Subject: driverless stacker for the ends of our palletising lines

We build palletising lines, and our customers can no longer find drivers to clear them. We need a driverless pallet stacker that takes full pallets off the line's conveyor, carries them about 50 m and sets them down on the floor or a low rack. We expect to buy 200 a year.

It must carry 1,500 kg with the load's centre 600 mm from the fork heel, and lift it by 1,600 mm. The pallets are 1,200 mm deep and 1,000 mm wide. Their two openings are 100 mm high and 280 mm wide, either side of a 150 mm middle block, with no boards across the bottom. Conveyor and rack leave the floor under the pallet free.

Over everything, the truck may be 1,150 mm wide and 1,850 mm long, and 2,500 mm high with the forks fully up. It may weigh 900 kg empty, because some sites have upper floors.

Laden, it should travel at 1.1 m/s or more and make the full lift within 20 seconds. It must move 20 pallets an hour for two hours between charges. Our charging posts press two contacts against its left side, as you face the operator's panel. They sit one above the other, 46.5 mm apart and centred 543 mm above the floor, and charge 48 V batteries at up to 40 A.

The floors are indoor, dry, smooth and level, with joints, at 5 to 40 °C. People walk there, so the truck must meet ISO 3691-4, watch the floor on the fork side as well as in front, and have a stop button in reach from the front and both sides. Staff must be able to free a dead truck without taking its covers off.

We can pay about €25,000 each, which we think means a cost of €16,000 to you. Processes and suppliers are your choice.

---

## What 1,500 kg at 600 mm asks for

The payload weighs 14.7 kN. With the truck at 800 kg, 2,300 kg rolls when laden.

- **Rolling:** 2,300 × 9.81 × 0.02 = 450 N. A ramp of 0.5 m/s² adds 1,150 N.
- **Mast moment:** the load's centre lies 709 mm behind the chains that lift it, so 14.7 × 0.709 = 10.4 kN·m.
- **Pallet:** the forks must be under 100 mm high and pass a 150 mm block.

## Where the load stands

| Layout | At the brief's limits | Verdict |
|---|---|---|
| Counterbalanced | The body may be 650 long, so its centre is some 285 from an axle set 40 inside the heel. Balance needs 1,500 × 640 / 285 = 3,370 kg | Far over 900 kg |
| Legs outside the pallet | 1,000 + 2 × 86 = 1,172 wide without any clearance | Over 1,150 |
| Legs under the forks | The open pallet lets them in | Chosen |

The load wheels stand 1,065 and 1,155 mm behind the body's front and the load's centre at 1,020, so the load lies inside the wheelbase and needs no counterweight.

Each leg is an 86 × 55 bar. The load wheels take 14.7 × 864 / 954 = 13.3 kN of the payload, or 6.7 kN a leg. Over 808 mm to the mast foot that bends the leg to about 124 MPa, and the truck's own weight adds a little. A lowered fork straddles the leg with 10 mm at each side and 9 mm under its deck.

## A mast that keeps out of the scanner's view

A single-stage mast would stand about 2,150 mm high all the time, beside the navigation scanner. Two stages close to 1,385 mm, so the scanner at 2,130 mm sees over them in travel. The inner mast rises 800 mm, and chains over its sheaves double that.

One central ram would have to stand behind the drive bay and push the forks back. Two rams flank the bay instead. Electric screws would need synchronising, a brake and overload protection. Oil gives the last two with a check valve and a relief valve, at a lower price.

- **Pressure:** with estimates of 132 kg for the carriage and 115 kg for the inner mast, (2 × 1,632 + 115) × 9.81 = 33.1 kN. Two 35 mm plungers have 1,924 mm², which gives 172 bar. The pump works to 190 and relieves at 210.
- **Speed:** 5.6 L/min raises the mast at 48.5 mm/s and the forks at 97.
- **Buckling:** a plunger 1,027 long, pinned at both ends, holds about 140 kN. It sees 20 kN at relief.
- **Chains:** BL444 breaks at 44 kN and carries 8 kN, a factor of 5.5.
- **Rollers:** the carriage's are 387 mm apart, so each takes 10.43 / 0.387 / 2 = 13.5 kN, or about 14 with the carriage's own weight.

Each ram's port has a hose-burst valve.

## Forks that fit in 90 mm

Each fork is an 8 mm plate bent to a 180 × 60 channel on two 20 mm ribs, which are shank, heel and stiffener in one. A rib carries 3.7 kN. On a 640 mm arm its 69 mm shank sees 148 MPa in bending. The peak in the heel's R30 corner is estimated just under 200 MPa, still to be tested. Forged forks would need dies, and would have to be hollowed for the legs.

## One wheel that drives and steers

Two fixed driven wheels would drag the fixed load wheels sideways in every turn, and an 86 mm leg has no room for swivelling ones. So one 230 mm wheel drives and steers, with a sprung caster on each side.

| Axis | Needed | Given |
|---|---|---|
| Traction | 450 N steady, 1,600 N accelerating | 5 N·m × 28 × 0.89 = 125 N·m, or 1,080 N; 2,700 N peak |
| Steering | If the whole empty truck and the payload's 1.4 kN share stood on this wheel: 0.7 × 9.2 kN × 85/4 mm = 137 N·m | 1.27 × 215 × 0.85 = 232 N·m |
| Lift | 33.1 kN plus the mast's friction | 36.6 kN at 190 bar; the friction has to be measured against the 3.4 kN left |

The traction motor stands still on the module's plate, so no cable twists when the wheel steers. The spring-applied brake holds 6 × 28 = 168 N·m at the wheel. A bolt above the drive bay, reached from the mast side, presses its release lever.

## Seeing people on both sides

Two corner scanners sweep the front and sides. A third, between the legs, sweeps the floor under the forks. A rubber safety edge wraps the bumper, and stop buttons sit on the front and both sides. A trip removes torque from both drives, drops brake and contactor, stops the pump and shuts the lowering valve.

## Made for 200 a year

At this volume, and at €16,000, cut plate and bought units beat castings and large tools.

| Pieces | Material | Process |
|---|---|---|
| Chassis plates, carriage plates, fork ribs | S355 | Laser-cut, drilled, welded, painted |
| Legs | S355 | Flame-cut, axle holes reamed in line |
| Mast uprights | S355 | Sawn from mast channel |
| Fork blades | S355 | Laser-cut, bent |
| Drive plate | S355 | Laser-cut; three seats milled in one set-up |
| Load hubs, drive hub, sheaves | C45 | Turned |
| Load tyres | TPU | Moulded on the hubs |
| Plungers | Hardened shaft steel | Ground, hard-chromed |
| Glands | Ductile iron | Turned |
| Front cover | ABS | Vacuum-formed, routed |
| Side panels | DC01 | Laser-cut, rolled, bent, powder-coated |
| Brows over the scanners | ABS | Injection-moulded |

A vacuum-formed cover needs one tool of its inside and 3° of draft; an injection tool this size would not pay back. Milling the drive plate's seats together fixes the pinions' centre distance of 143 mm.

Motors, wheel gearbox, slewing ring, reducer, pump, mast rollers, chains, scanners, drives and controllers are bought.

## Cables and hoses that move

One drag-chain cable serves the forks. It runs over a pulley beside the left chain at R52, eight times its diameter. Its fixed end sits on a sprung slide that follows the chains as they stretch. The hoses do not move with the mast, and bend at R100. The front cover's leads end in one box, and one loom with a plug joins it to the truck.

## Order of assembly, and service

1. Weld the chassis with legs and outer mast; fit load wheels and casters.
2. Slide the complete drive module in from the front, lift it until its two dowels engage and screw it from above.
3. Stand the rams, then lower in the inner mast with its carriage. Fit sheaves and chains.
4. Fit pump, battery and the electrics plate.
5. Add column, head, skirt, front cover and side panels.

For service, the side panels come off with four screws each, and their stop buttons are unplugged. The front cover has six more screws, then draws forward and is unplugged. The charge contacts stay on the chassis.

## Check against the brief

| Target | Verdict |
|---|---|
| 1,500 kg at 600 mm | Met for static stress: an estimated peak just under 200 MPa, against a yield of 345. Fatigue of the welds has to be worked out; proof load to be tested |
| Lift 1,600 mm | Met: 2 × 800 |
| Pallet openings | Met: forks 90 high, 200 between them, 560 across |
| Width 1,150 | Met: 1,042 over the safety edge |
| Length 1,850 | Met: 1,677 |
| Height 2,500, forks up | Met: 2,200 |
| Mass 900 kg | Met on the estimate of 800 kg; to be weighed |
| 1.1 m/s | Met on the straight, with the body leading and the forks 150 to 300 mm up: 1.29 m/s at 3,000 rpm. Missed otherwise: 0.3 m/s or creep. Can the 50 m run be laid out body first, with room to turn at both ends? |
| Lift within 20 s | Not shown: 1,450 / 97 = 15 s above 150 mm, but below that the forks creep. Their creep must be set to 30 mm/s or more, for which the soft-start pump controller must give way to one with a speed input |
| Two hours at 20 pallets an hour | About 14 Wh to lift and 17 to drive each, plus 240 W of controls: 1.7 of 3.1 kWh. To be tested. Each pallet has 180 s, of which 100 m at 1.29 m/s takes 78; lifting, lowering, bends and creep have still to be timed |
| Charging posts | Met for the poles: 46.5 apart, centred at 543, rated for 40 A. The post must reach about 90 mm in over the bumper; to be tested. Can yours, and does its charge suit a lithium battery? |
| Floor joints, 5 to 40 °C | To be tested |
| ISO 3691-4 | Missed until sensors watch the fork side under 150 mm too; the rest to be tested |
| Fork side watched | Missed with the forks under 150 mm, where they hide the beam; met above |
| Stop buttons | Met: front and both sides |
| Freeing a dead truck | Met with the forks down and empty: the release bolt is outside the covers. Missed when a full pallet or a part-raised carriage blocks the way to it. A pull cable must take the release lever to a handle on the truck's right side; its way past the oil tank and out through the side panel has to be worked out |
| €16,000 | Not costed: bought units and welding must be priced before release. Cut plate, the formed cover and bought drive units serve it |

Trade-offs I accept, save where something must change:

- The load wheels' axles are fixed, so on a joint one wheel briefly takes its leg's whole load. Its 8 mm tyre must be checked for that.
- Their track is only 380 mm. With the forks leading or over 300 mm up, the truck is held to 0.3 m/s, and its sideways stability must be tested. The safety controller also caps the speed in bends, by the steering angle: at 0.3 m/s until that test is done, and then at what it allows.
- Under 150 mm the forks hide the rear scanner's beam, so the truck creeps with its sounder on. The safety controller lets it drive only body first there, so it can't fetch pallets that stand lower than 150 + 90 − 100 = 140 mm. How low are your conveyors? While it lowers a pallet from 150 mm, safety-rated sensors must watch the pallet's edges; which ones fit has to be worked out.
- A raised load, and near full lift the inner mast and the carriage's face plate, stand in the navigation scanner's rear view. Whether the truck still finds its way is to be tested.
- A brake of 9 N·m would stop the empty truck at an estimated 0.25 g, and it would pitch at about 0.28. That margin is thin. So the brake has 6 N·m, for 0.25 × 6 / 9 = 0.17 g; laden stops are up to half as long again, and the scanners' fields are set longer to match.
- At full acceleration, pump, drives and controls could draw 90 + 95 + 20 + 5 = 210 A through a 150 A fuse, so the pump starts only at creep speed. That still leaves peaks of 153 A, which a 150 A fuse carries for the seconds that they last.

The model that follows has neither the sensors round the pallet nor the release handle. Both hold up its release.

design.py (build123d, millimetres) builds the pieces and their assembly, and ends with product, the parts list, where each made piece names the folder of its shop programs. Its other words: bodies: what moves as one, the first standing still; joins: how the copies of a body hold; joints: a tree, each at 0 in the pose drawn; holds_by: the pair that keeps a setting, or hand, or load; stops: copies that meet at the end of a range; couples: gears, screws, belts and cables; rolls: how it runs on the floor; springs: their two ends; cables: drawn only; order: each copy with the way it comes from, and how far; show: about six seconds of the product at work; along: threaded on before the wire is fixed; carries: the load of its use; yearly: how many are made in a year; spec: the ratings, loads, sizes and flows of such a product; drives: what moves each axis; tools: tool points with their payload; unit: two parts of one bought reducer or screw. Part 1 of 6:

FILE: design.py
"""Slim driverless pallet stacker, 1,500 kg at 600 mm, 1,600 mm of lift. The light strip faces -y, the forks point to +y."""

import functools
import math

from build123d import *


X, Y, Z, NX, NY, NZ = (1, 0, 0), (0, 1, 0), (0, 0, 1), (-1, 0, 0), (0, -1, 0), (0, 0, -1)
SIDES = (-1, 1)


def sin(degrees):
    return math.sin(math.radians(degrees))


def cos(degrees):
    return math.cos(math.radians(degrees))


def tan(degrees):
    return math.tan(math.radians(degrees))


# ---------------------------------------------------------------- sizes: body
HALF, DEPTH = 423, 299  # half width under the side panels; their back
FRONT_R, CORNER_R, BEND_LAND = 2400, 58, 4  # bow of the front, its corners, and the flat between the two
FRONT_ARC = math.degrees(math.asin((HALF - CORNER_R) / math.hypot(FRONT_R - CORNER_R, BEND_LAND)) - math.atan2(BEND_LAND, FRONT_R - CORNER_R))
BOW_R = FRONT_R - BEND_LAND / 2 / sin(FRONT_ARC)  # of the rolled sheets, which have such a flat on the centre line too
COVER_Z, COVER_TOP, COVER_BACK = 275, 1432, 189
COVER_WALL, COVER_DRAFT, COVER_EDGE_R = 4, 3, 14
CONSOLE_Y, CONSOLE_Z, CONSOLE_SLOPE, CHIN_Z = 18, 1278, 50, 1140
CONSOLE = Plane((0, CONSOLE_Y, CONSOLE_Z), x_dir=X, z_dir=(0, -sin(CONSOLE_SLOPE), cos(CONSOLE_SLOPE)))
CHIN = Plane((0, 0, CHIN_Z), x_dir=X, z_dir=(0, CHIN_Z - CONSOLE_Z, CONSOLE_Y))
SHOULDER_X, SHOULDER_SLOPE = 365, 25
FIELD = [(333, 20, 24), (388, 64, 24), (388, 156, 24), (358, 178, 24), (120, 178, 18), (110, 96, 14)]  # right half of the console's sunk field
FIELD_DEPTH, FIELD_SLOPE, WELL_R = 5, 35, 10
SADDLE_X, SADDLE_Z, SADDLE_FLARE = 87, 1367, 14  # dip in the console round the column
STOP_V, STOP_WELL_D, STOP_WELL_DEPTH, STOP_WELL_SLOPE = 77, 80, 12, 45  # front stop button, up the chin
BADGE_W, BADGE_H, BADGE_Z, BADGE_DEPTH = 290, 66, 362, 0.6
STRIP_L, STRIP_W, STRIP_Z, ROUND_D, ROUND_Z = 402, 36, 758, 45, 1044
SCREEN_AT, SCREEN_W, SCREEN_H, SCREEN_CUT, SCREEN_CUT_R, SCREEN_DEPTH = (-231, 99), 208, 142, (192, 128), 7, 34
CONTROL_U, CONTROL_PITCH, CONTROL_V = 150, 78, (68, 131)
SHEET_T, BRACKET_T = 2, 2.5  # of small brackets
BUTTON_HOLE = 22.3  # IEC 60947-5-1, 22 mm controls
PANEL_T, PANEL_TOP, PANEL_FLANGE = 2, 1402, 21
PANEL_EDGE = [(385, 275), (262, 352, 600), (106, 470, 70), (111, 720, 2000), (158, 1112, 50), (262, 1210, 500), (385, 1284)]
PANEL_SCREW_Z, PANEL_LUG = (295, 635, 945, 1255), 20
CATCH_SLOTS, CATCH_SLOT_L, CATCH_SLOT_W, CATCH_SLOT_R, CATCH_SLIDE = [(125, 510), (135, 795), (170, 1075)], 66, 36, 11, 25  # under each panel's front edge: inner end and height
SIDE_STOP_Y, SIDE_STOP_Z, STOP_SCREW_R = 150, 1275, 24
CHARGE_Y, CHARGE_Z, CHARGE_L, CHARGE_H, CHARGE_GAP = 195, 543, 120, 46.5, 1.5  # two poles, one over the other, in a window of the left panel
CHARGE_POLE_Z = [CHARGE_Z - s * CHARGE_H / 2 for s in SIDES]
CHARGE_SEAT, CHARGE_PLATE_T, CHARGE_PLATE_H, CHARGE_LEAD_Y, CHARGE_WAY_D, CHARGE_SCREW_Y = 403, 4, 134, 155, 50, (180, 240)
CHARGE_SCREWS = [(y, z) for z in CHARGE_POLE_Z for y in CHARGE_SCREW_Y]
CHARGE_PLATE_SCREW_Z = [CHARGE_Z + s * (CHARGE_PLATE_H / 2 - 10) for s in SIDES]
ISOLATOR_Y, ISOLATOR_Z, ISOLATOR_DEPTH, KNOB_D = 125, 932, 34, 44  # the battery isolator, on the right side
ISOLATOR_SCREW_Z = [ISOLATOR_Z + s * 38 for s in SIDES]
SIGN_X, SIGN_Z, SIGN_W, SIGN_H, SIGN_T = -200, 1196, 210, 135, 2
SKIRT_T, SKIRT_Z, SKIRT_TOP = 3, 30, 273
POST_Y = 226
AMBER_X, AMBER_Y, AMBER_Z, AMBER_H, AMBER_T = 296, 240, 238, 18, 4
SCAN_X, SCAN_Y, SCAN_TOP, SCAN_W = 418, 26, 160, 60  # corner scanners, hung head down
SLOT_X, SLOT_Y, SILL_Z, SILL_T = 88, 255, 66, 6  # ends and floor of the slots that their beams sweep
BROW_WALL, BROW_END = 3, 14  # the lips over those slots, and the bevel of their ends
LINER_X, LINER_Y, LINER_T, LINER_TOP = 409, 34, 3, 158
RAIL_X, RAIL_Y, RAIL_T, RAIL_H, RAIL_R = 478, -14, 15, 32, 100  # inside of the bumper rail
RAIL_SIDE, RAIL_TOE = 230, 8  # its sides turn in toward the back
CARRIER_T, EDGE_T, EDGE_H, EDGE_CAP_L = 4, 28, 36, 40
BUMPER_LEAD_Y, BUMPER_LEAD_Z = 105, 46

# ---------------------------------------------------------------- sizes: column and head
COLUMN_W, COLUMN_D, COLUMN_T, COLUMN_R, COLUMN_Y = 160, 80, 4, 16, 128
COLUMN_FRONT, COLUMN_SEAM, COLUMN_TOP = COLUMN_Y - COLUMN_D / 2, 1585, 1958
FLANGE_T, FLANGE_BOLTS = 12, [(s * 100, COLUMN_Y + y) for s in SIDES for y in (-33, 33)]
SPLICE_Z, SPLICE_L, SPLICE_W, SPLICE_T = 1560, 100, 45, 6
SPLICE_SCREWS = [(COLUMN_Y - 11, 1555), (COLUMN_Y + 11, 1535)]
HEAD_W, HEAD_Y, HEAD_L, HEAD_TOP, HEAD_R, HOOD_T = 202, 125, 154, 2084, 28, 2
HOOD_Z, HOOD_RAKE = 1964, 18  # the tray's edge shows under the hood, whose sides sweep back toward their foot
VENT_Y, VENT_Z, VENT_PITCH, VENTS = 123, 2034, 22, 5
TRAY_T, TRAY_LIPS, TRAY_LEAD_D, HOOD_SCREW_X, HOOD_SCREW_Z = 4, (32, 54), 30, 80, 1977
LIDAR_Y, LIDAR_Z, LIDAR_TOP, LIDAR_W, LEVEL_T = 136, 2038, 2130, 102, 6
LEVEL_SCREWS = [(s * 59, y) for s in SIDES for y in (80, 186)]
LIDAR_SCREWS = [(s * 38, LIDAR_Y + y) for s in SIDES for y in (-38, 38)]
SPOT_Y, SPOT_Z, SPOT_D, SPOT_TILT, SPOT_PIVOT_Z, SPOT_YOKE_Y = 54, 1897, 54, 20, 1938, 68
CAMERA_Y, CAMERA_Z, CAMERA_W, CAMERA_SIDE, CAMERA_EAR = 30, 1745, 78, 80, 55
ARM_X, ARM_Z, TOWER_X, TOWER_Y, TOWER_FOOT_Z, TOWER_H, STUD_L = -25, 1648, 108, 114, 1632, 258, 12
AERIAL_X, AERIAL_Y, AERIAL_Z, AERIAL_TOP, STAY_Z = 113, COLUMN_Y + 11, 1460, 1640, 1520
BLANK_Y, BLANK_Z = 112, 1399  # a screw that shuts a spare hole in each side of the column

# ---------------------------------------------------------------- sizes: chassis
WALL_Y, WALL_T, WALL_BACK, WALL_Z, WALL_TOP = 190, 12, 202, 25, 1436  # the bulkhead
BAY_X, BAY_T, BAY_FRONT, BAY_TOP = 186, 12, 40, 610
CHEEK_X, CHEEK_T, CHEEK_FRONT = 380, 10, 70
SHELF_Z, SHELF_T, BATTERY_SHELF_T = 1230, 15, 8
WEB_Z, WEB_T, SHEAR_T, HAND_WAY_W, HAND_WAY_H = 343, 15, 8, 98, 125
FOOT_T, CASTER_PLATE_Z, CASTER_PLATE_T = 20, 118, 15
CASTER_X, CASTER_Y, CASTER_D, CASTER_TRAIL = 290, 114, 80, 28
CASTER_DROP, CASTER_RISE = 5, 10  # travel of their springs, from a level floor
CASTER_BOLTS = [(s * 38, y) for s in SIDES for y in (-32, 32)]
SKIRT_SCREW_X, SKIRT_SCREW_Y = 310, 281
BLOCK_X, BLOCK_Z = 409, (330, 760, 1180)  # screws that hold the front cover
EYE_X, EYE_Y = 401, 250
LEG_X, LEG_W, LEG_Z, LEG_H, LEG_TIP, LEG_TIP_W, POCKET_W = 190, 86, 18, 55, 1250, 120, 80  # a lowered fork has 10 of room at each side and 9 under its deck
LEG_BEVEL = 4  # leads the fork's ribs down past the leg
LEG_TOP = LEG_Z + LEG_H
FOOT_TOP = LEG_TOP + FOOT_T
LOAD_Y, LOAD_D, LOAD_W, LOAD_HUB_D, AXLE_D, AXLE_PIN_X = (1065, 1155), 80, 70, 64, 20, 50
LOAD_Z = (LOAD_D / 2 + 0.4, LOAD_D / 2)  # the inner axle stands higher by what the laden leg bends, so that both wheels carry
TIE_Z, TIE_Y, TIE_BACK, WIRE_X, WIRE_Y = 40, 303, 340, 60, 380
REAR_SCAN_X, REAR_SCAN_Z, REAR_PLATE_W, REAR_PLATE_T, REAR_LEAD_Z, REAR_WAY_Y, REAR_WAY_Z = -55, 44, 100, 4, 76, 131, 215  # the scanner between the legs
REAR_PLATE_SCREW_X = [REAR_SCAN_X + s * (REAR_PLATE_W / 2 - 10) for s in SIDES]

# ---------------------------------------------------------------- sizes: mast and forks
STROKE, RAISED = 800, 337  # of the inner mast: its whole travel, and how far it stands up; the forks go twice as far
CHANNEL_W, CHANNEL_H, CHANNEL_T = 129, 55, 20
INNER_X, INNER_Y, INNER_Z, INNER_L, TOP_TIE_T = 340, 207, 100, 1265, 20  # heights of mast and carriage are those when lowered
INNER_TOP, INNER_BACK, TOP_TIE_BACK = INNER_Z + INNER_L, INNER_Y + CHANNEL_W, 304
ROLLER_D, ROLLER_BORE, ROLLER_W, ROLLER_HUB_W = 88.4, 45, 30, 27  # 14 kN on a land of 28 presses the track with 650 MPa
ROLLER_REACH, STUB_PILOT, STUB_COLLAR, STUB_D = 38, 25, 2, 55
ROLLER_SHIM = 2  # a pack behind each roller, made up from 0 to 4 to leave its pad 0.5 off the welded mast's web, and again after 1 of wear
ROLLER_SET = 0.25
OUTER_X, OUTER_TOP = INNER_X + ROLLER_REACH + 0.5 + CHANNEL_T, 1380
MAST_ROLLER_Y, MAST_ROLLER_Z = WALL_BACK + CHANNEL_W / 2, (142, 550)
FORK_ROLLER_Y, FORK_ROLLER_Z = INNER_Y + CHANNEL_W / 2, (133, 520)
MAST_ROLLERS = [(MAST_ROLLER_Y + s * ROLLER_SET, z) for s, z in zip(SIDES, MAST_ROLLER_Z)]
FORK_ROLLERS = [(FORK_ROLLER_Y + s * ROLLER_SET, z) for s, z in zip(SIDES, FORK_ROLLER_Z)]
LOW_TIE_Y, LOW_TIE_Z, LOW_TIE_H, LOW_TIE_T = 305, INNER_Z, 25, 15
RAM_X, RAM_Y, RAM_D, BARREL_D, BARREL_T = 228, 263, 35, 55, 5
BASE_TOP, GUIDE_L, PORT_Z, LUG_Z, LUG_T = 175, 30, 150, 900, 30
GLAND_Z, GLAND_L, COLLAR_D, COLLAR_L, GLAND_THREAD = BASE_TOP + GUIDE_L + STROKE, 58, 68, 92, 56
BARREL_Z, BARREL_TOP = BASE_TOP - 8, GLAND_Z - 38
YOKE_Z, YOKE_FOOT_H, YOKE_SOCKET, YOKE_GAP, YOKE_T, HANGER_T = 1218, 30, 8, 31, 15, 10
SHEAVE_Z, CHAIN_R, CHAIN_T, CHAIN_W, YOKE_BOLT_Z, SHEAVE_PIN_D = 1307, 48, 12, 20, 1352, 25
CARRIAGE_X, CARRIAGE_T = INNER_X - CHANNEL_T - 0.5 - ROLLER_REACH, 15  # outer face of the roller plates
RUN_UNDER, RUN_OVER = 6, 13  # the carriage's room to the low tie and to the top tie, with the rams at their own stops
ROLLER_PLATE_Z = LOW_TIE_Z + LOW_TIE_H + RUN_UNDER  # the plates' feet, which meet the low tie
CARRIAGE_Z, CARRIAGE_TOP, BAR_Y, BAR_H, BAR_T = ROLLER_PLATE_Z + 20, INNER_TOP - STROKE - RUN_OVER, 325, 120, 20
HEEL_Y, FACE_T, FORK_L, FORK_W, FORK_H, FORK_T, FORK_TOP = 420, 6, 1200, 180, 60, 8, 90
HEEL_R, HEEL_LOW, BLADE_Y, BLADE_R, ROOT_GAP, FACE_Z, FACE_TOP = 30, 20, 448, 12, 0.4, 290, 600
NOSE_L, NOSE_T, NOSE_BEVEL, RIB_X, RIB_T, RIB_END = 140, 40, 7, 53, 20, 960
NOSE_Y, TIP_SENSOR_Z = HEEL_Y + FORK_L - NOSE_L, FORK_TOP - 26
CONDUIT_D, CONDUIT_T, CONDUIT_L = 8, 1, 860  # ways for the sensors' cables
CONDUIT_X = LEG_X - FORK_W / 2 + FORK_T + CONDUIT_D / 2

# ---------------------------------------------------------------- sizes: drive module
DRIVE_Y, WHEEL_D, WHEEL_W, RIM_D = 156, 230, 85, 190
AXLE_Z = WHEEL_D / 2
DRIVE_TOP, DRIVE_T, DRIVE_L, DRIVE_W = 337.5, 15, 370, 272
DRIVE_BOLT_X, DRIVE_BOLT_Y, BEARER_W, BEARER_H = 167.5, (-96, -35, 70, 118), 40, 25
DOWEL_Y, DOWEL_D, DOWEL_L, DRIVER_WAY_D = (-122, 94), 8, 24, 20
MODULE, RING_TEETH, PINION_TEETH, PINION_ANGLE = 2, 123, 20, 42
RING_Z, RING_FACE, PINION_Z, PINION_L, PINION_BORE, KEY_W = 280, 22, 281, 28, 20, 6
GEAR_CENTRES = MODULE * (RING_TEETH + PINION_TEETH) / 2
PINION_X, PINION_Y = GEAR_CENTRES * cos(PINION_ANGLE), -GEAR_CENTRES * sin(PINION_ANGLE)
HELICAL_RATIO, BEVEL_RATIO, STEER_REDUCER = 4, 7, 35
LAYSHAFT_X, MOTOR_SPIGOT, REDUCER_D, REDUCER_SPIGOT, REDUCER_NOSE_Z = 67, 110, 72, 52, 314
SPIGOT_L, CASE_SPIGOT, CASE_SPIGOT_L, PILOT_PLAY = 6, 200, 4, 0.05
COUPLING_D, SPIDER_Z, SPIDER_L, JAWS, JAW_R, JAW_ANGLE = 55, 296, 16, 4, 17, 25
MOTOR_TOP, BRAKE_TOP, REDUCER_TOP, STEER_MOTOR_TOP = 481, 529, 432, 529
BRAKE_HUB_Z, BRAKE_HUB_L, BRAKE_HUB_FLATS, BRAKE_SHAFT_D, RELEASE_Y, RELEASE_L = MOTOR_TOP + 0.5, 18, 30, 18, 115, 100
HUB_WEB_X, HUB_WEB_T, HUB_PILOT, HUB_ROOM_D = -22, 13, 50, 130

# ---------------------------------------------------------------- sizes: electrics
PLATE_Y, PLATE_T, PLATE_W, PLATE_Z, PLATE_TOP = 176, 4, 740, 940, 1222
PLATE_SCREWS = [(s * 358, z) for s in SIDES for z in (1070, 1207)] + [(s * 210, 955) for s in SIDES]
RAIL_Z, DIN_SCREW_X, MODULE_H = 1150, (-300, -100, 100, 300), 90  # top-hat rail 35 x 7.5, EN 60715
POWER_Y, POWER_Z = 150, 1000  # the line of the heavy terminals
FUSE_X, MAIN_X, BUS_X, STARTER_X = -60, 35, 140, 270
OUTPUT_AT, OUTPUT_W, OUTPUT_H, BOARD_T, STANDOFF_L = (-262, 990), 70, 80, 1.6, 8
OUTPUT_SCREWS = [(s * 30, v * 35) for s in SIDES for v in SIDES]
LIGHT_Z, LIGHT_L, LIGHT_W, DIFFUSER_T, LIGHT_GAP = 812, 540, 60, 8, 15
LIGHT_SCREWS = [(s * 23, v) for s in SIDES for v in (-255, -85, 85, 255)]
BATTERY_X, BATTERY_W, BATTERY_D, BATTERY_H, STRAP_Z, STRAP_H = -80, 520, 144, 285, 760, 60
BATTERY_Z = BAY_TOP + BATTERY_SHELF_T
PUMP_X, PUMP_Y, PUMP_Z, PUMP_TOP, PUMP_SCREWS = 315, 117, 560, 830, [(95, 600), (160, 600)]
HOSE_D, HOSE_R, HOSE_Z, HOSE_Y = 13, 100, PUMP_Z + 20, (148, 114)  # DN 6 to EN 857 2SC, which bends to R75; its ports for the left and the right ram
TRACTION_DRIVE_AT, STEER_DRIVE_AT = (-294, 460), (335, 255)
LIMIT_X, LIMIT_LEAD, LIMIT_GAP, SAFE_LIFTS = 315, (10, 15), (4, 2), (150, 300)
LIMIT_Z = (INNER_TOP + TOP_TIE_T + LIMIT_LEAD[0], INNER_Z + STROKE - LIMIT_LEAD[1])  # the top tie uncovers the first as the mast comes down to its end, and the mast's foot the second as it goes up
HEIGHT_SWITCH_Z = [INNER_Z + lift / 2 for lift in SAFE_LIFTS]  # the inner mast's foot uncovers each as the forks pass that lift
MAST_CABLE_X, MAST_CABLE_D, MAST_CABLE_R = -180.5, 6.5, 52  # drag-chain cable, 8 x 0.25, which flexes at 8 diameters
CLIP_Z, CARRIAGE_CLIP_Z, CLIP_EAR, CLIP_REACH, CLIP_T = 860, 445, 18, 10, 3.5
LOOP_X, LOOP_Z, MAST_WAY_Z = MAST_CABLE_X + 2 * MAST_CABLE_R, CLIP_Z - 125, 922  # its slack loop under the tensioner, and its way through the bulkhead
SLIDE_X, SLIDE_T, SLIDE_TRAVEL = MAST_CABLE_X + CLIP_EAR, 5, [-15, 35]  # the tensioner follows 4 of chain stretch, 29 of wear, and the anchors' setting
SLIDE_SCREW_D, SLIDE_SCREW_Z = 8, (CLIP_Z + 55, CLIP_Z + 105)
WALL_POST_Z, SLIDE_POST_Z, POST_H = CLIP_Z - 36, CLIP_Z + 134, 20
JUNCTION_Z, ENCODER_Z, PALLET_SENSOR_Z, PALLET_SENSOR_SUNK, SOUNDER_AT = 365, 370, FORK_TOP + 22, 1, (-140, 1300)
CONSOLE_BOX_AT, CONSOLE_BOX_SIZE = (90, 75), (76, 56, 30)  # inside the chin; all of the front cover's leads end in it
LOOM_D, LOOM_Y, LOOM_LOW, LOOM_PLUG_SIZE = 14, 27, 805, (70, 34, 26)  # one loom leaves it, and hangs in a loop of 800; the cover comes off by 220
LOOM_SOCKET_X, LOOM_SOCKET_Z, LOOM_SOCKET_SIZE, LOOM_SOCKET_EAR = 180, 1212, (80, 38, 40), 48


# ================================================================ features
PITCH = {3: 0.5, 4: 0.7, 5: 0.8, 6: 1, 8: 1.25, 10: 1.5, 12: 1.75}


def outline(corners):
    """A flat outline through corners (x, y), or (x, y, radius) where they are rounded."""
    with BuildSketch() as sketch:
        Polygon(*[c[:2] for c in corners], align=None)
        for x, y, radius in (c for c in corners if len(c) == 3):
            fillet(sketch.vertices().sort_by_distance((x, y, 0))[0], radius)
    face = sketch.face()
    return face if face.normal_at().Z > 0 else -face


def disc(x, y, d):
    return Face(Wire.make_circle(d / 2, Plane((x, y, 0))))


def both_sides(half):
    return half + [(-c[0], *c[1:]) for c in half[::-1]]


def upright(y):
    """The plane across the vehicle at y; a sketch's x and y are the vehicle's x and z, and it faces the front."""
    return Plane.XZ.offset(-y)


def block(x0, x1, y0, y1, z0, z1, r=0, along=Axis.Z, mode=Mode.ADD):
    solid = Solid.make_box(x1 - x0, y1 - y0, z1 - z0, Plane((x0, y0, z0)))
    add(solid.fillet(r, solid.edges().filter_by(along)) if r else solid, mode=mode)


def rod(d, start, along, length, mode=Mode.ADD):
    add(Solid.make_cylinder(d / 2, length, Plane(start, z_dir=along)), mode=mode)


def spin(profile, axis=Axis.Z, mode=Mode.ADD):
    """Revolves a profile of (radius, height) corners about z, or about x."""
    plane = Plane.XZ if axis == Axis.Z else Plane((0, 0, 0), x_dir=Y, z_dir=NZ)
    revolve(plane * outline(profile), axis, mode=mode)


def turned(profile):
    with BuildPart() as piece:
        spin(profile)
    return piece.part


def circle_of(pcd, count, first=0):
    return [(pcd / 2 * cos(first + 360 / count * k), pcd / 2 * sin(first + 360 / count * k)) for k in range(count)]


def drilled(d, at, along, wall, **more):
    """A drilled hole through a wall; with ream, it is reamed to that size."""
    return {"at": at, "along": along, "d": d, "depth": wall + 0.3 * d + 2, **more}


def tapped(m, at, along, length, through=False, pitch=None):
    """A tapped hole with that length of thread; the pilot runs on for the tap's lead."""
    p = pitch or PITCH[m]
    thread = length + 2.5 * p * through
    return {"at": at, "along": along, "d": round((m - p) * 20) / 20, "depth": thread + 2 * p + 0.3 * m, "tap": m, "tap_depth": thread, "pitch": p}


def bore(holes):
    """Cuts the holes of a table, each with the point of its drill."""
    cutters = []
    for hole in holes:
        r, depth = hole.get("ream", hole["d"]) / 2, hole["depth"]
        mouth = [(hole["tap"] / 2, 0), (hole["tap"] / 2, hole["tap_depth"]), (r, hole["tap_depth"])] if "tap" in hole else [(r, 0)]
        if "countersink" in hole:
            mouth = [(hole["countersink"] / 2, 0), (mouth[0][0], hole["countersink"] / 2 - mouth[0][0]), *mouth[1:]]
        profile = [(0, -1), (mouth[0][0], -1), *mouth, (r, depth - 0.6 * r), (0, depth)]
        cutters.append(Plane(hole["at"], z_dir=hole["along"]) * Solid.revolve(Plane.XZ * outline(profile), 360, Axis.Z))
    add(cutters, mode=Mode.SUBTRACT)


def thread(m, at, along, length, male=False, pitch=None):
    """A thread, as the parts list takes it."""
    return {"male": male, "d": m, "pitch": pitch or PITCH[m], "from": list(at), "to": list(Vector(at) + Vector(along) * length)}


def threaded(threads):
    for t in threads:
        way = Vector(t["to"]) - Vector(t["from"])
        rod(t["d"], t["from"], way, way.length, Mode.ADD if t["male"] else Mode.SUBTRACT)


def centre_line(path):
    """The edges of a path: (start, heading, moves). A move is a length, or (radius, angle) with left turns positive."""
    start, heading, moves = path
    at, edges = Vector(*start), []
    for move in moves:
        way = Vector(cos(heading), sin(heading))
        if isinstance(move, tuple):
            radius, angle = move
            centre = at + Vector(-way.Y, way.X) * math.copysign(radius, angle)
            edges.append(Edge.make_three_point_arc(*(centre + (at - centre).rotate(Axis.Z, angle * f) for f in (0, 0.5, 1))))
            heading += angle
        else:
            edges.append(Edge.make_line(at, at + way * move))
        at = edges[-1] @ 1
    return edges


def section(path, t):
    """The section of a bent sheet that lies to the left of the path."""
    (x, y), heading, moves = path
    moved = [(m[0] - math.copysign(t, m[1]), m[1]) if isinstance(m, tuple) else m for m in moves]
    near, far = centre_line(path), centre_line(((x - t * sin(heading), y + t * cos(heading)), heading, moved))
    face = Face(Wire([*near, Edge.make_line(near[-1] @ 1, far[-1] @ 1), *far, Edge.make_line(far[0] @ 0, near[0] @ 0)]))
    return face if face.normal_at().Z > 0 else -face


def wrapped(path, t, z0, z1, keep=(), cut=()):
    """An upright bent sheet whose trimmed edges stand square to it, as they come off the laser."""
    edges = centre_line(path)
    skin = Shell([Face.extrude(Pos(Z=z0) * edge, (0, 0, z1 - z0)) for edge in edges])
    for region in keep:
        skin = Shell([face for part in skin.intersect(region) for face in part.faces()])
    for region in cut:
        skin = Shell(skin.cut(region).faces())
    return Solid.thicken(skin, t)


def channel(width, leg, t, r):
    """The path round the outside of a U with its back on y = 0 and its legs up."""
    return (-width / 2, leg), -90, [leg - r - t, (r + t, 90), width - 2 * (r + t), (r + t, 90), leg - r - t]


def prism(face, plane, length):
    """A sketch drawn through the whole vehicle, to trim a wrapped sheet by."""
    return Solid.extrude(plane * face, plane.z_dir * length)


def gear(teeth, backlash):
    """An involute gear's outline, 20 degrees, with a tooth on +x."""
    pitch_r = MODULE * teeth / 2
    base, root, tip = pitch_r * cos(20), pitch_r - 1.25 * MODULE, pitch_r + MODULE

    def involute(r):
        angle = math.acos(min(base / r, 1))
        return math.degrees(math.tan(angle) - angle)

    def point(r, tooth, flank):
        half = 90 / teeth - math.degrees(backlash / 2 / pitch_r) + involute(pitch_r) - involute(r)
        return Vector(r, 0).rotate(Axis.Z, tooth * 360 / teeth + flank * half)

    low, edges = max(base, root), []
    for k in range(teeth):
        for flank in SIDES:
            edges.append(Edge.make_three_point_arc(*(point(r, k, flank) for r in (low, (low + tip) / 2, tip))))
            if low > root:
                edges.append(Edge.make_line(point(root, k, flank), point(low, k, flank)))
        edges += [Edge.make_line(point(tip, k, -1), point(tip, k, 1)), Edge.make_line(point(root, k, 1), point(root, k + 1, -1))]
    face = Face(Wire(edges))
    return face if face.normal_at().Z > 0 else -face


# ================================================================ standard parts
HEX_KEY = {3: 2.5, 4: 3, 5: 4, 6: 5, 8: 6, 10: 8, 12: 10}
SPANNER = {6: 10, 8: 13, 10: 16, 12: 18}


def hexagon(flats, z0, height, mode=Mode.ADD):
    corners = circle_of(flats / cos(30), 6)
    extrude(Plane.XY.offset(z0) * outline(corners), height, mode=mode)


def shank(m, length):
    return [(0, -length), (m * 0.4, -length), (m / 2, m * 0.1 - length), (m / 2, 0)]


@functools.cache
def make_cap_screw(m, length):
    head = {3: 5.5, 4: 7, 5: 8.5, 6: 10, 8: 13, 10: 16, 12: 18}[m] / 2
    with BuildPart() as screw:
        spin([*shank(m, length), (head, 0), (head, m * 0.9), (head - m * 0.09, m), (0, m)])
        hexagon(HEX_KEY[m], m * 0.45, m, Mode.SUBTRACT)
    return screw.part


@functools.cache
def make_button_screw(m, length):
    head, high = {3: 2.85, 4: 3.8, 5: 4.75, 6: 5.25, 8: 7}[m], 0.55 * m
    with BuildPart() as screw:
        spin([*shank(m, length), (head, 0), (head, high * 0.15), (head * 0.8, high * 0.7, head * 0.6), (head * 0.45, high), (0, high)])
        hexagon(HEX_KEY[m] * 0.75, high * 0.4, m, Mode.SUBTRACT)
    return screw.part


@functools.cache
def make_sunk_screw(m, length):
    with BuildPart() as screw:
        spin([*shank(m, length)[:-1], (m / 2, -0.62 * m), (1.12 * m, 0), (0, 0)])
        hexagon(HEX_KEY[m] * 0.8, -0.44 * m, m, Mode.SUBTRACT)
    return screw.part


@functools.cache
def make_hex_bolt(m, length):
    with BuildPart() as bolt:
        spin([*shank(m, length), (0, 0)])
        hexagon(SPANNER[m], 0, {6: 4, 8: 5.3}[m])
    return bolt.part


@functools.cache
def make_set_screw(m, length):
    with BuildPart() as screw:
        spin([*shank(m, length), (0, 0)])
        hexagon(m / 2, -m, m, Mode.SUBTRACT)
    return screw.part


@functools.cache
def make_nut(m, thin=False):
    with BuildPart() as nut:
        hexagon(SPANNER[m], 0, m / 2 if thin else {6: 5.2, 8: 6.8, 12: 10.8}[m])
        Hole(m / 2)
    return nut.part


@functools.cache
def make_ring(inside, outside, height):
    """A washer, spacer, insert or bearing ring that stands on z = 0."""
    return turned([(inside / 2, 0), (outside / 2, 0), (outside / 2, height), (inside / 2, height)])


def make_insert():
    return turned([(3, -10), (3.5, -10), (3.5, 0), (3, 0)])


def make_lock_pin():
    return turned([(1.8, 0), (2.6, 0), (3.04, 1.4), (3.04, 48.6), (2.6, 50), (1.8, 50)])


def make_dowel():
    r, lead = DOWEL_D / 2, 0.8
    return turned([(0, 0), (r - lead, 0), (r, lead), (r, DOWEL_L - lead), (r - lead, DOWEL_L), (0, DOWEL_L)])


CIRCLIP_T, CIRCLIP_GROOVE_W, CIRCLIP_GROOVE = 1.2, 1.3, {18: 17, 25: 23.9}  # DIN 471


def make_circlip(shaft):
    r = CIRCLIP_GROOVE[shaft] / 2
    with BuildPart() as clip:
        with BuildSketch():
            Circle(r + 2.5)
            with Locations(*[(r + 1.5, s * 3.5) for s in SIDES]):
                Circle(2.8)
                Circle(1, mode=Mode.SUBTRACT)
            Circle(r, mode=Mode.SUBTRACT)
            with Locations((r, 0)):
                Rectangle(12, 2, mode=Mode.SUBTRACT)
        extrude(amount=CIRCLIP_T)
    return clip.part


def make_grommet(wall, hole=10):
    """For a hole in a wall that stands on z = 0."""
    r, inside = hole / 2, max(hole * 0.32, hole / 2 - 4)
    return turned([(inside, -2), (r + 1.5, -2, 1), (r + 1.5, 0), (r, 0), (r, wall), (r + 0.8, wall), (r, wall + 2), (inside, wall + 2)])


def standoff_threads(length):
    return [thread(3, (0, 0, 0), NZ, 6, male=True), thread(3, (0, 0, length), NZ, 6)]


def make_standoff(length):
    with BuildPart() as standoff:
        hexagon(5.5, 0, length)
        threaded(standoff_threads(length))
    return standoff.part


def make_eyebolt():
    with BuildPart() as eye:
        spin([*shank(12, 19), (15, 0), (15, 3), (9, 9), (0, 9)])
        with Locations(Location((0, 0, 27), (90, 0, 0))):
            Torus(21, 6)
    return eye.part


# ================================================================ covers
def cover_plan(inset, back):
    """The front cover seen from above; its sides have draft, so its corners stand a little inside the side panels."""
    x = HALF - CORNER_R - 5.5
    turn = math.degrees(math.asin(x / (FRONT_R - CORNER_R)))
    y, r = FRONT_R - (FRONT_R - CORNER_R) * cos(turn), CORNER_R - inset
    a, b = (x + r * sin(turn), y - r * cos(turn)), (x + r * cos(COVER_DRAFT), y - r * sin(COVER_DRAFT))
    c = (b[0] + (back - b[1]) * tan(COVER_DRAFT), back)
    with BuildSketch() as plan:
        with BuildLine():
            ThreePointArc((-a[0], a[1]), (0, inset), a)
            RadiusArc(a, b, -r)
            Polyline(b, c, (-c[0], back), (-b[0], b[1]))
            RadiusArc((-b[0], b[1]), (-a[0], a[1]), -r)
        make_face()
    return plan.sketch


def grown(corners, by, radius):
    with BuildSketch() as sketch:
        add(outline(corners))
        offset(amount=by, kind=Kind.INTERSECTION)
        fillet(sketch.vertices(), radius)
    return sketch.sketch


def saddle(y, inset):
    """The dip round the column at y; it opens toward the front for draft."""
    rise = (y - COLUMN_FRONT) * sin(COVER_DRAFT)
    x, floor = SADDLE_X - rise + inset * 0.8, SADDLE_Z + rise - inset
    return upright(y) * outline(both_sides([(x, floor, 10 + inset), (x + (COVER_TOP + 20 - floor) * tan(SADDLE_FLARE), COVER_TOP + 20)]))


def well(mouth, depth, slope, inset):
    """A well with sloping walls under z = 0; on the inside of the shell it is a little wider."""
    wider = inset * tan(slope / 2) + 1 / tan(slope)
    return Solid.extrude_taper(Pos(Z=1) * -Face(mouth.outer_wire().offset_2d(wider)), (0, 0, -depth - 1), 90 - slope)


def badge_well(inset):
    """The shallow well for the maker's badge."""
    slip, rim = inset * 0.4, both_sides([(BADGE_W / 2, BADGE_Z - BADGE_H / 2), (BADGE_W / 2, BADGE_Z + BADGE_H / 2)])
    with BuildPart() as hollow:
        loft([upright(y + inset) * grown(rim, slip + 3 - y, 15 - y + slip) for y in (-1, 8)])
        rod(2 * (FRONT_R - inset - BADGE_DEPTH), (0, FRONT_R, 0), Z, COVER_TOP, Mode.SUBTRACT)
    return hollow.part


def cover_form(inset, back, low):
    """The front cover as a solid: its outside, or with the wall as inset its inside, which is the forming tool."""
    with BuildPart() as form:
        extrude(Plane.XY.offset(low) * cover_plan(inset, back), COVER_TOP + 20 - low)
        roof = [Plane((s * SHOULDER_X, COVER_BACK, COVER_TOP), z_dir=(s * sin(SHOULDER_SLOPE), -sin(COVER_DRAFT), cos(SHOULDER_SLOPE * s))) for s in (-1, 0, 1)]
        for plane in (CHIN, *roof, CONSOLE):
            split(bisect_by=plane.offset(-inset), keep=Keep.BOTTOM)
        loft([saddle(y, inset) for y in (60, back + 10)], mode=Mode.SUBTRACT)
        rim = form.faces().filter_by(CONSOLE).sort_by(SortBy.AREA)[-1].edges()
        crest = form.edges().filter_by(lambda e: e.center().Z > SADDLE_Z + 20 and abs((e % 0).Y) > 0.95)
        fillet(rim + crest, COVER_EDGE_R - inset)
        for plane, mouth, depth, slope in ((CONSOLE, outline(both_sides(FIELD)), FIELD_DEPTH, FIELD_SLOPE), (CHIN, disc(0, STOP_V, STOP_WELL_D), STOP_WELL_DEPTH, STOP_WELL_SLOPE)):
            add(plane.offset(-inset) * well(mouth, depth, slope, inset), mode=Mode.SUBTRACT)
            new = form.edges(Select.LAST)
            floor, brim = (new.filter_by(lambda e: abs(plane.to_local_coords(e @ 0.5).Z + inset + z) < 0.01) for z in (depth, 0))
            fillet(floor, WELL_R + inset)
            fillet([form.edges().sort_by_distance(edge @ 0.5)[0] for edge in brim], WELL_R + COVER_WALL - inset)
        add(badge_well(inset), mode=Mode.SUBTRACT)
    return form.part


FIELD_PLANE, STOP_PLANE = CONSOLE.offset(-FIELD_DEPTH), CHIN.offset(-STOP_WELL_DEPTH)
CONTROLS = [FIELD_PLANE * Location((CONTROL_U + k * CONTROL_PITCH, v)) for v, count in zip(CONTROL_V, (3, 2)) for k in range(count)]
FRONT_STOP = STOP_PLANE * Location((0, STOP_V))
COLUMN_GAP = 1.5
COVER_HOLES = [
    *[drilled(BUTTON_HOLE, tuple(at.position), tuple(-at.z_axis.direction), COVER_WALL) for at in (*CONTROLS, FRONT_STOP)],
    *[drilled(54, (s * HALF, SIDE_STOP_Y, SIDE_STOP_Z), (-s, 0, 0), 10) for s in SIDES],
]
# Open to the back, so that the cover slides off past the charge contacts and the isolator: side, front end, height, width, radius
COVER_NOTCHES = [(-1, CHARGE_Y - CHARGE_L / 2 - 7, CHARGE_Z, 2 * CHARGE_H + 14, 11), (1, ISOLATOR_Y - 16, ISOLATOR_Z, 30, 11)]
CATCH_SLOT_MIDDLES, CATCH_SLOT_DEPTH = [(s * (x + CATCH_SLOT_L / 2), z) for s in SIDES for x, z in CATCH_SLOTS], 17


def make_front_cover():
    with BuildPart() as cover:
        add(cover_form(0, COVER_BACK, COVER_Z))
        add(cover_form(COVER_WALL, COVER_BACK + 5, COVER_Z - 5), mode=Mode.SUBTRACT)
        with BuildSketch(Plane.XZ):
            with Locations((0, STRIP_Z)):
                SlotOverall(STRIP_L, STRIP_W, rotation=90)
            with Locations((0, ROUND_Z)):
                Circle(ROUND_D / 2)
        extrude(amount=-2 * COVER_WALL, mode=Mode.SUBTRACT)
        with BuildSketch(CONSOLE):
            with Locations(SCREEN_AT):
                RectangleRounded(*SCREEN_CUT, SCREEN_CUT_R)
        extrude(amount=-FIELD_DEPTH - 2 * COVER_WALL, mode=Mode.SUBTRACT)
        block(-COLUMN_W / 2 - COLUMN_GAP, COLUMN_W / 2 + COLUMN_GAP, COLUMN_FRONT - COLUMN_GAP, DEPTH, CONSOLE_Z, COVER_TOP, COLUMN_R + COLUMN_GAP, mode=Mode.SUBTRACT)
        for s, y, z, width, r in COVER_NOTCHES:
            block(s * HALF - 12, s * HALF + 12, y, DEPTH, z - width / 2, z + width / 2, r, Axis.X, Mode.SUBTRACT)
        with BuildSketch(Plane.XZ):
            with Locations(*CATCH_SLOT_MIDDLES):
                RectangleRounded(CATCH_SLOT_L, CATCH_SLOT_W, CATCH_SLOT_R)
        extrude(amount=-CATCH_SLOT_DEPTH, mode=Mode.SUBTRACT)
        bore(COVER_HOLES)
    return cover.part


BLOCK_FOOT, BLOCK_SIDE = 393, 40
BLOCK_L = HALF - COVER_WALL - BLOCK_FOOT - 1.1
BLOCK_HOLES = [{"at": (BLOCK_X - BLOCK_FOOT, BLOCK_SIDE / 2, 0), "along": NY, "d": 7, "depth": 16}]


def make_cover_block():
    """Bonded inside the cover's drafted side; it takes an insert."""
    lean = BLOCK_SIDE / 2 * sin(COVER_DRAFT)
    with BuildPart() as piece:
        extrude(outline([(0, -BLOCK_SIDE / 2), (BLOCK_L - lean, -BLOCK_SIDE / 2), (BLOCK_L + lean, BLOCK_SIDE / 2), (0, BLOCK_SIDE / 2)]), BLOCK_SIDE / 2, both=True)
        bore(BLOCK_HOLES)
    return piece.part


def body_path(out, first_arc, back):
    """Round the right front corner at a distance outside the body's plan, from an angle on the bow to y = back."""
    start = (BEND_LAND / 2 + (BOW_R + out) * sin(first_arc), BOW_R - (BOW_R + out) * cos(first_arc))
    corner_y = BOW_R - (BOW_R - CORNER_R) * cos(FRONT_ARC) + BEND_LAND * sin(FRONT_ARC)
    return start, first_arc, [(BOW_R + out, FRONT_ARC - first_arc), BEND_LAND, (CORNER_R + out, 90 - FRONT_ARC), back - corner_y]


def panel_path():
    start, heading, moves = body_path(PANEL_T, 2, DEPTH - PANEL_T)
    return start, heading, [*moves, (2 * PANEL_T, 90), PANEL_FLANGE]


def stop_screws(s):
    return [tapped(3, (s * (HALF + PANEL_T), SIDE_STOP_Y, SIDE_STOP_Z + v * STOP_SCREW_R), (-s, 0, 0), PANEL_T, True) for v in SIDES]


def side_panel(window):
    """A side panel wraps the corner and laps over the front cover, screwed at the back and clipped in front. It slides off sideways, and its stop button is unplugged."""
    front = prism(outline([*PANEL_EDGE, (390, PANEL_TOP + 1), (HALF + 9, PANEL_TOP + 1), (HALF + 9, COVER_Z - 1), (385, COVER_Z - 1)]), upright(DEPTH + 9), DEPTH + 20)
    rear = Solid.make_box(HALF, DEPTH, PANEL_TOP, Plane((0, DEPTH / 2, 1)))
    under_console = Solid.make_box(1000, 3000, 2000, Plane(CONSOLE.from_local_coords((-500, -1500, -2000 - COVER_EDGE_R)), x_dir=X, z_dir=CONSOLE.z_dir))
    with BuildPart() as panel:
        add(wrapped(panel_path(), PANEL_T, COVER_Z, PANEL_TOP, keep=[front.fuse(rear), under_console]))
        for z in PANEL_SCREW_Z:
            rod(7, (PANEL_SCREW_X, DEPTH, z), Y, PANEL_T, Mode.SUBTRACT)
        rod(BUTTON_HOLE, (HALF, SIDE_STOP_Y, SIDE_STOP_Z), X, PANEL_T, Mode.SUBTRACT)
        extrude(Plane.YZ.offset(HALF) * window, PANEL_T, mode=Mode.SUBTRACT)
        bore(stop_screws(1))
    return panel.part


def make_right_panel():
    return side_panel(disc(ISOLATOR_Y, ISOLATOR_Z, KNOB_D + 4))


def make_left_panel():
    half_l, half_h = CHARGE_L / 2 + CHARGE_GAP, CHARGE_H + CHARGE_GAP
    return mirrored(side_panel(oblong(CHARGE_Y - half_l, CHARGE_Y + half_l, CHARGE_Z - half_h, CHARGE_Z + half_h, 5)))


CATCH_T, CATCH_W, CATCH_FOOT, CATCH_BACK = 0.8, 20, 20, 22  # the foot's middle stands so far back from the slot's inner end
CATCH_R = 4 * CATCH_T
CATCH_PATH = ((-CATCH_FOOT / 2, 0), 0, [CATCH_FOOT, (CATCH_R + CATCH_T, 35), 6.2, (CATCH_R, -40), 13, (CATCH_R + CATCH_T, 30), 6])


def make_panel_clip():
    """Spot-welded inside a panel's front edge. Its flared tongue slides behind the cover's wall, is sprung 0.5 and pinches it with 18 N"""
    with BuildPart() as clip:
        extrude(section(CATCH_PATH, CATCH_T), CATCH_W / 2, both=True)
    return clip.part


SIGN_R = BOW_R + PANEL_T + SIGN_T
SIGN_ARC = math.degrees(SIGN_W / SIGN_R)
SIGN_FROM = math.degrees(SIGN_X / SIGN_R) - SIGN_ARC / 2
SIGN_PATH = ((SIGN_R * sin(SIGN_FROM) - BEND_LAND / 2, BOW_R - SIGN_R * cos(SIGN_FROM)), SIGN_FROM, [(SIGN_R, SIGN_ARC)])


def make_name_plate():
    with BuildPart() as plate:
        extrude(section(SIGN_PATH, SIGN_T), SIGN_H)
    return plate.part


def skirt_path():
    half = body_path(0, 0, POST_Y)[2]
    return (-HALF, POST_Y), -90, [*half[::-1], BEND_LAND, *half]


def corner_window(front_view, side_view):
    """What lies within both views at the right front corner."""
    return prism(front_view, upright(DEPTH), DEPTH + 20).intersect(prism(side_view, Plane.YZ, HALF + 20)).solids()[0]


def amber_window(z, play=0):
    r = AMBER_H / 2 - play
    front = outline([(AMBER_X + play, z - r, r - 1), (HALF + 9, z - r), (HALF + 9, z + r), (AMBER_X + play, z + r, r - 1)])
    side = outline([(-9, z - r - 1), (AMBER_Y - play, z - r - 1, r), (AMBER_Y - play, z + r + 1, r), (-9, z + r + 1)])
    return corner_window(front, side)


def skirt_windows():
    """The beam slot and the amber light's window, on the right."""
    top = SCAN_TOP + 2
    front = outline([(SLOT_X - 1, SILL_Z), (HALF + 9, SILL_Z), (HALF + 9, top), (372, top), (320, 143), (SLOT_X - 1, 121)])
    side = outline([(-9, SILL_Z - 1), (SLOT_Y + 1, SILL_Z - 1), (SLOT_Y + 1, 121), (130, 143), (84, top + 1), (-9, top + 1)])
    return [corner_window(front, side), amber_window(AMBER_Z)]


def make_skirt():
    windows = skirt_windows()
    with BuildPart() as skirt:
        add(wrapped(skirt_path(), SKIRT_T, SKIRT_Z, SKIRT_TOP, cut=[*windows, *[w.mirror(Plane.YZ) for w in windows]]))
        rod(10, (-HALF, BUMPER_LEAD_Y, BUMPER_LEAD_Z), X, SKIRT_T, Mode.SUBTRACT)
    return skirt.part


def make_skirt_post():
    windows = skirt_windows()
    with BuildPart() as post:
        block(HALF - SKIRT_T, HALF, POST_Y, DEPTH, SKIRT_Z, SKIRT_TOP)
        add(windows, mode=Mode.SUBTRACT)
        rod(6.6, (HALF, SKIRT_SCREW_Y, LEG_TOP + FOOT_T / 2), NX, SKIRT_T, Mode.SUBTRACT)
    return post.part


AMBER_PATH = body_path(AMBER_T - SKIRT_T, 6.5, AMBER_Y + 10)


def make_amber_lens():
    with BuildPart() as lens:
        add(wrapped(AMBER_PATH, AMBER_T, -AMBER_H, AMBER_H, keep=[amber_window(0, 0.5)]))
    return lens.part


def make_amber_lamp():
    with BuildPart() as lamp:
        extrude(section(body_path(-SKIRT_T, 6.8, AMBER_Y + 8), 4), AMBER_H / 2 + 6, both=True)
    return lamp.part


SCANNER = Location((SCAN_X, SCAN_Y, 0), (0, 0, -45))  # its x looks out over the corner


def make_sill():
    nose = [(*tuple((SCANNER * Location((41, v))).position)[:2], 36) for v in (-41, 41)]
    with BuildPart() as sill:
        corners = [(SLOT_X, -6, 3), (335, 12, 120), (372, 9, 30), *nose, (HALF + 8, 78, 30), (HALF + 8, DEPTH, 3), (HALF, DEPTH), (HALF, SLOT_Y), (LINER_X - 5, SLOT_Y), (LINER_X - 5, 60), (381, LINER_Y + LINER_T), (SLOT_X, LINER_Y + LINER_T)]
        extrude(outline(corners), SILL_T / 2, both=True)
    return sill.part


LINER_BEND = 2 * LINER_T
LINER_CUT = LINER_X - LINER_Y - (SCAN_X - SCAN_Y - SCAN_W / 2 / cos(45))  # legs of the corner that the scanner's seat cuts off
LINER_TRIM = LINER_BEND * tan(22.5)
LINER_LIP = 28  # shuts the slot's inner end, so that no finger reaches the drive
LINER_PATH = ((SLOT_X, LINER_Y - LINER_LIP), 90, [
    LINER_LIP - LINER_T, (LINER_T, -90), LINER_X - LINER_CUT - SLOT_X - LINER_T - LINER_TRIM, (LINER_BEND, 45),
    LINER_CUT / cos(45) - 2 * LINER_TRIM, (LINER_BEND, 45), SLOT_Y - LINER_Y - LINER_CUT - LINER_TRIM,
])
SCANNER_THREADS = [thread(4, (-SCAN_W / 2, 0, z), X, 8) for z in (110, 146)]
SKIRT_SCREW_Z, SCAN_LEAD_X, SCAN_LEAD_Z = CASTER_PLATE_Z + CASTER_PLATE_T / 2, 352, 141


def make_right_liner():
    """The back wall of a beam slot; the scanner is screwed to its slanted corner."""
    with BuildPart() as liner:
        extrude(Plane.XY.offset(SILL_Z + SILL_T) * section(LINER_PATH, LINER_T), LINER_TOP - SILL_Z - SILL_T)
        for t in SCANNER_THREADS:
            rod(4.5, (SCANNER * Location(t["from"])).position, -SCANNER.x_axis.direction, LINER_T, Mode.SUBTRACT)
        rod(7, (SKIRT_SCREW_X, LINER_Y, SKIRT_SCREW_Z), Y, LINER_T, Mode.SUBTRACT)
        rod(10, (SCAN_LEAD_X, LINER_Y, SCAN_LEAD_Z), Y, LINER_T, Mode.SUBTRACT)
    return liner.part


def mirrored(shape):
    with BuildPart() as piece:
        add(shape.mirror(Plane.YZ))
    return piece.part

def make_left_liner():
    return mirrored(make_right_liner())


def brow_form(inset):
    """The lip over a beam slot, which swells into the roof over the scanner: its outside, or with the wall as inset its hollow."""
    def rib(inner, outer, top, edge, low, fall=0):
        span = math.dist(inner, outer)
        slope = (top - edge) / span
        drop, lip = inset * math.hypot(1, slope), Vector(outer) + (Vector(inner) - Vector(outer)) * (inset / span)
        return Face(Wire.make_polygon([(*inner, top - drop), (lip.X, lip.Y, edge + inset * slope - drop), (lip.X, lip.Y, low - inset), (*inner, low - fall - inset)]))

    def roof(v):
        inner, outer = (tuple((SCANNER * Location((u, v))).position)[:2] for u in (-52, 35))
        return rib(inner, outer, SCAN_TOP + 9, SCAN_TOP + 6, SCAN_TOP + 0.5)

    x, y = SLOT_X + 1.5 * inset, DEPTH - BROW_END - 1.5 * inset
    ribs = [rib((x - BROW_END, 5), (x, -6), 141, 124, 118, 2), rib((210, 12), (210, -1), 156, 136, 130), rib((322, 25), (322, 5), 169, 147, 141), roof(-35), roof(35),
            rib((HALF - 3, 130), (HALF + 14, 130), 169, 147, 141), rib((HALF - 3, y + BROW_END), (HALF + 8, y), 141, 124, 118, 3)]
    return Solid.make_loft([face.outer_wire() for face in ribs], ruled=True)


def make_right_brow():
    with BuildPart() as brow:
        add(brow_form(0))
        add(brow_form(BROW_WALL), mode=Mode.SUBTRACT)
        extrude(section(body_path(0, 0, DEPTH + 5), 40), SKIRT_TOP, mode=Mode.SUBTRACT)
    return brow.part


def make_left_brow():
    return mirrored(make_right_brow())


def make_corner_scanner():
    with BuildPart() as scanner:
        block(-SCAN_W / 2, SCAN_W / 2, -SCAN_W / 2, SCAN_W / 2, 103, SCAN_TOP, 6)
        rod(5, (SCAN_W / 2, 0, 122), X, 1)
        threaded(SCANNER_THREADS)
    return scanner.part


def make_scanner_window():
    return turned([(0, 75), (22, 75, 3), (26, 103), (0, 103)])


def rail_x(y, out):
    """Where the rail's right side lies at y, at a distance from its inside."""
    return RAIL_X - RAIL_R + (RAIL_R + out) / cos(RAIL_TOE) - (y - RAIL_Y - RAIL_R) * tan(RAIL_TOE)


def rail_path(out):
    end, corner = RAIL_Y + RAIL_R + (RAIL_R + out) * sin(RAIL_TOE) + RAIL_SIDE * cos(RAIL_TOE), (RAIL_R + out, 90 + RAIL_TOE)
    return (-rail_x(end, out), end), -90 - RAIL_TOE, [RAIL_SIDE, corner, 2 * (RAIL_X - RAIL_R), corner, RAIL_SIDE]


RAIL_SCREWS = [(x, RAIL_Y - RAIL_T / 2) for x in (-330, -110, 110, 330)] + [(s * rail_x(y, RAIL_T / 2), y) for s in SIDES for y in (140, 280)]
BUMPER_LEAD = (-rail_x(BUMPER_LEAD_Y, RAIL_T), BUMPER_LEAD_Y, BUMPER_LEAD_Z)
RAIL_HOLES = [*[tapped(5, (x, y, SKIRT_Z), Z, 12) for x, y in RAIL_SCREWS], drilled(7, BUMPER_LEAD, X, RAIL_T)]


def make_bumper_rail():
    with BuildPart() as rail:
        extrude(Plane.XY.offset(SKIRT_Z) * section(rail_path(RAIL_T), RAIL_T), RAIL_H)
        bore(RAIL_HOLES)
    return rail.part


def make_safety_edge():
    """A rubber profile, with a cap on each end."""
    def profile(more):
        top, low, out = SKIRT_Z + RAIL_H + more, SKIRT_Z + RAIL_H - EDGE_H - more, -EDGE_T - more
        return Pos(*path[0]) * Rot(Z=-RAIL_TOE) * (Plane.XZ * outline([(0, low), (0, top), (out, top, 13), (out, low, 13)]))

    path = rail_path(RAIL_T)
    cap = Solid.extrude(profile(1), Vector(cos(path[1]), sin(path[1])) * EDGE_CAP_L)
    with BuildPart() as edge:
        sweep(profile(0), Wire(centre_line(path)))
        add([cap, cap.mirror(Plane.YZ)])
    return edge.part


def make_bumper_carrier():
    out = RAIL_T - 1
    half = [(rail_x(RAIL_Y - out, out), RAIL_Y - out, RAIL_R + out), (rail_x(DEPTH, out), DEPTH, 5), (LINER_X - 3, DEPTH, 5), (LINER_X - 3, LINER_Y, 45)]
    with BuildPart() as carrier:
        with BuildSketch():
            add(outline(both_sides(half)))
            with Locations(*RAIL_SCREWS):
                Circle(2.75, mode=Mode.SUBTRACT)
        extrude(amount=CARRIER_T)
    return carrier.part


def make_strip_lens():
    with BuildPart() as lens:
        with BuildSketch():
            SlotOverall(STRIP_L - 1, STRIP_W - 1, rotation=90)
        extrude(amount=COVER_WALL + 1)
    return lens.part


def make_round_lens():
    with BuildPart() as lens:
        with BuildSketch():
            Circle((ROUND_D - 1) / 2)
        extrude(amount=COVER_WALL + 1)
    return lens.part


DIFFUSER_HOLES = [tapped(3, (u, v, 0), Z, DIFFUSER_T, through=True) for u, v in LIGHT_SCREWS]


def make_diffuser():
    with BuildPart() as diffuser:
        block(-LIGHT_W / 2, LIGHT_W / 2, -LIGHT_L / 2, LIGHT_L / 2, 0, DIFFUSER_T, 5)
        bore(DIFFUSER_HOLES)
    return diffuser.part


def bare_board(width, height, screws):
    with BuildPart() as board:
        with BuildSketch():
            Rectangle(width, height)
            with Locations(*screws):
                Circle(1.6, mode=Mode.SUBTRACT)
        extrude(amount=BOARD_T)
    return board.part


def make_light_board():
    return bare_board(LIGHT_W, LIGHT_L, LIGHT_SCREWS)


SCREEN_DRAW, SCREEN_GASKET = 0.1, 2.5
SCREEN_THREADS = [thread(4, (u, 0, -SCREEN_DEPTH), Z, 8) for u in (-60, 60)]
SCREEN_CLAMP_PATH = channel(SCREEN_CUT[0] + 14, SCREEN_DEPTH - COVER_WALL + SCREEN_DRAW + SHEET_T, SHEET_T, SHEET_T)


def make_screen():
    with BuildPart() as screen:
        block(-SCREEN_W / 2, SCREEN_W / 2, -SCREEN_H / 2, SCREEN_H / 2, 1.5, 7, 7)
        chamfer(screen.edges().group_by(Axis.Z)[-1], 2)
        for v in (-52, 54):
            block(-SCREEN_W / 2, SCREEN_W / 2, v - 0.75, v + 0.75, 6, 7, mode=Mode.SUBTRACT)
        block(-80, 80, -44, 46, 5, 7, mode=Mode.SUBTRACT)
        w, h = (side / 2 - 0.25 for side in SCREEN_CUT)
        block(-w, w, -h, h, -SCREEN_DEPTH, 0, SCREEN_CUT_R)
        block(-w - SCREEN_GASKET, w + SCREEN_GASKET, -h - SCREEN_GASKET, h + SCREEN_GASKET, 0, 1.5, SCREEN_CUT_R + SCREEN_GASKET)
        threaded(SCREEN_THREADS)
    return screen.part


def make_screen_glass():
    with BuildPart() as glass:
        block(-80, 80, -44, 46, 5, 6)
    return glass.part


def make_screen_clamp():
    """Its legs bear on the inside of the console; two screws draw the screen down against them."""
    with BuildPart() as clamp:
        extrude(Plane.XZ * section(SCREEN_CLAMP_PATH, SHEET_T), 20, both=True)
        for t in SCREEN_THREADS:
            rod(4.5, (t["from"][0], 0, 0), Z, 2, Mode.SUBTRACT)
    return clamp.part


CONTROL_L = 36
CONTROL_THREADS = [thread(22, (0, 0, 0), NZ, 14, male=True, pitch=1)]


def control_body(bezel_d, bezel_h):
    """A 22 mm panel control: bezel, threaded barrel and contact block."""
    spin([(0, -CONTROL_L), (10, -CONTROL_L), (10, -14), (11, -14), (11, 0), (bezel_d / 2, 0), (bezel_d / 2, bezel_h - 1.5), (bezel_d / 2 - 1.5, bezel_h), (0, bezel_h)])


def legend_plate():
    block(-15, 15, 0, 26, 0, 1.5, 3)


def make_stop_button():
    with BuildPart() as button:
        control_body(30, 6)
        spin([(0, 6), (11, 6), (11, 13), (20, 15), (20, 26, 4), (0, 28)])
    return button.part


def make_start_button():
    with BuildPart() as button:
        control_body(32, 9)
        legend_plate()
        spin([(0, 9), (12, 9), (12, 12, 1.5), (0, 12)])
    return button.part


def make_key_switch():
    with BuildPart() as switch:
        control_body(32, 12)
        legend_plate()
        block(-1, 1, -4, 4, 12, 20)
        block(-1, 1, -10, 10, 18, 36, 6, Axis.X)
    return switch.part


def make_selector():
    with BuildPart() as selector:
        control_body(32, 9)
        legend_plate()
        rod(24, (0, 0, 9), Z, 6)
        block(-3.5, 3.5, -12, 12, 15, 26, 3)
    return selector.part


def make_network_socket():
    with BuildPart() as socket:
        control_body(34, 4)
        block(-17, 17, 0, 19, 0, 4, 4)
        block(-7, 7, -6, 6, -12, 4, mode=Mode.SUBTRACT)
    return socket.part


def make_usb_socket():
    with BuildPart() as socket:
        control_body(32, 12)
        block(-4, 4, 12, 24, 8, 11, 3)
    return socket.part


def make_ring_nut(m=22):
    with BuildPart() as nut:
        hexagon({18: 24, 22: 26}[m], 0, 4)
        Hole(m / 2)
    return nut.part


CHARGE_THREADS = [thread(4, (CHARGE_Y - y, 0, 0), Z, 8) for y in CHARGE_SCREW_Y]
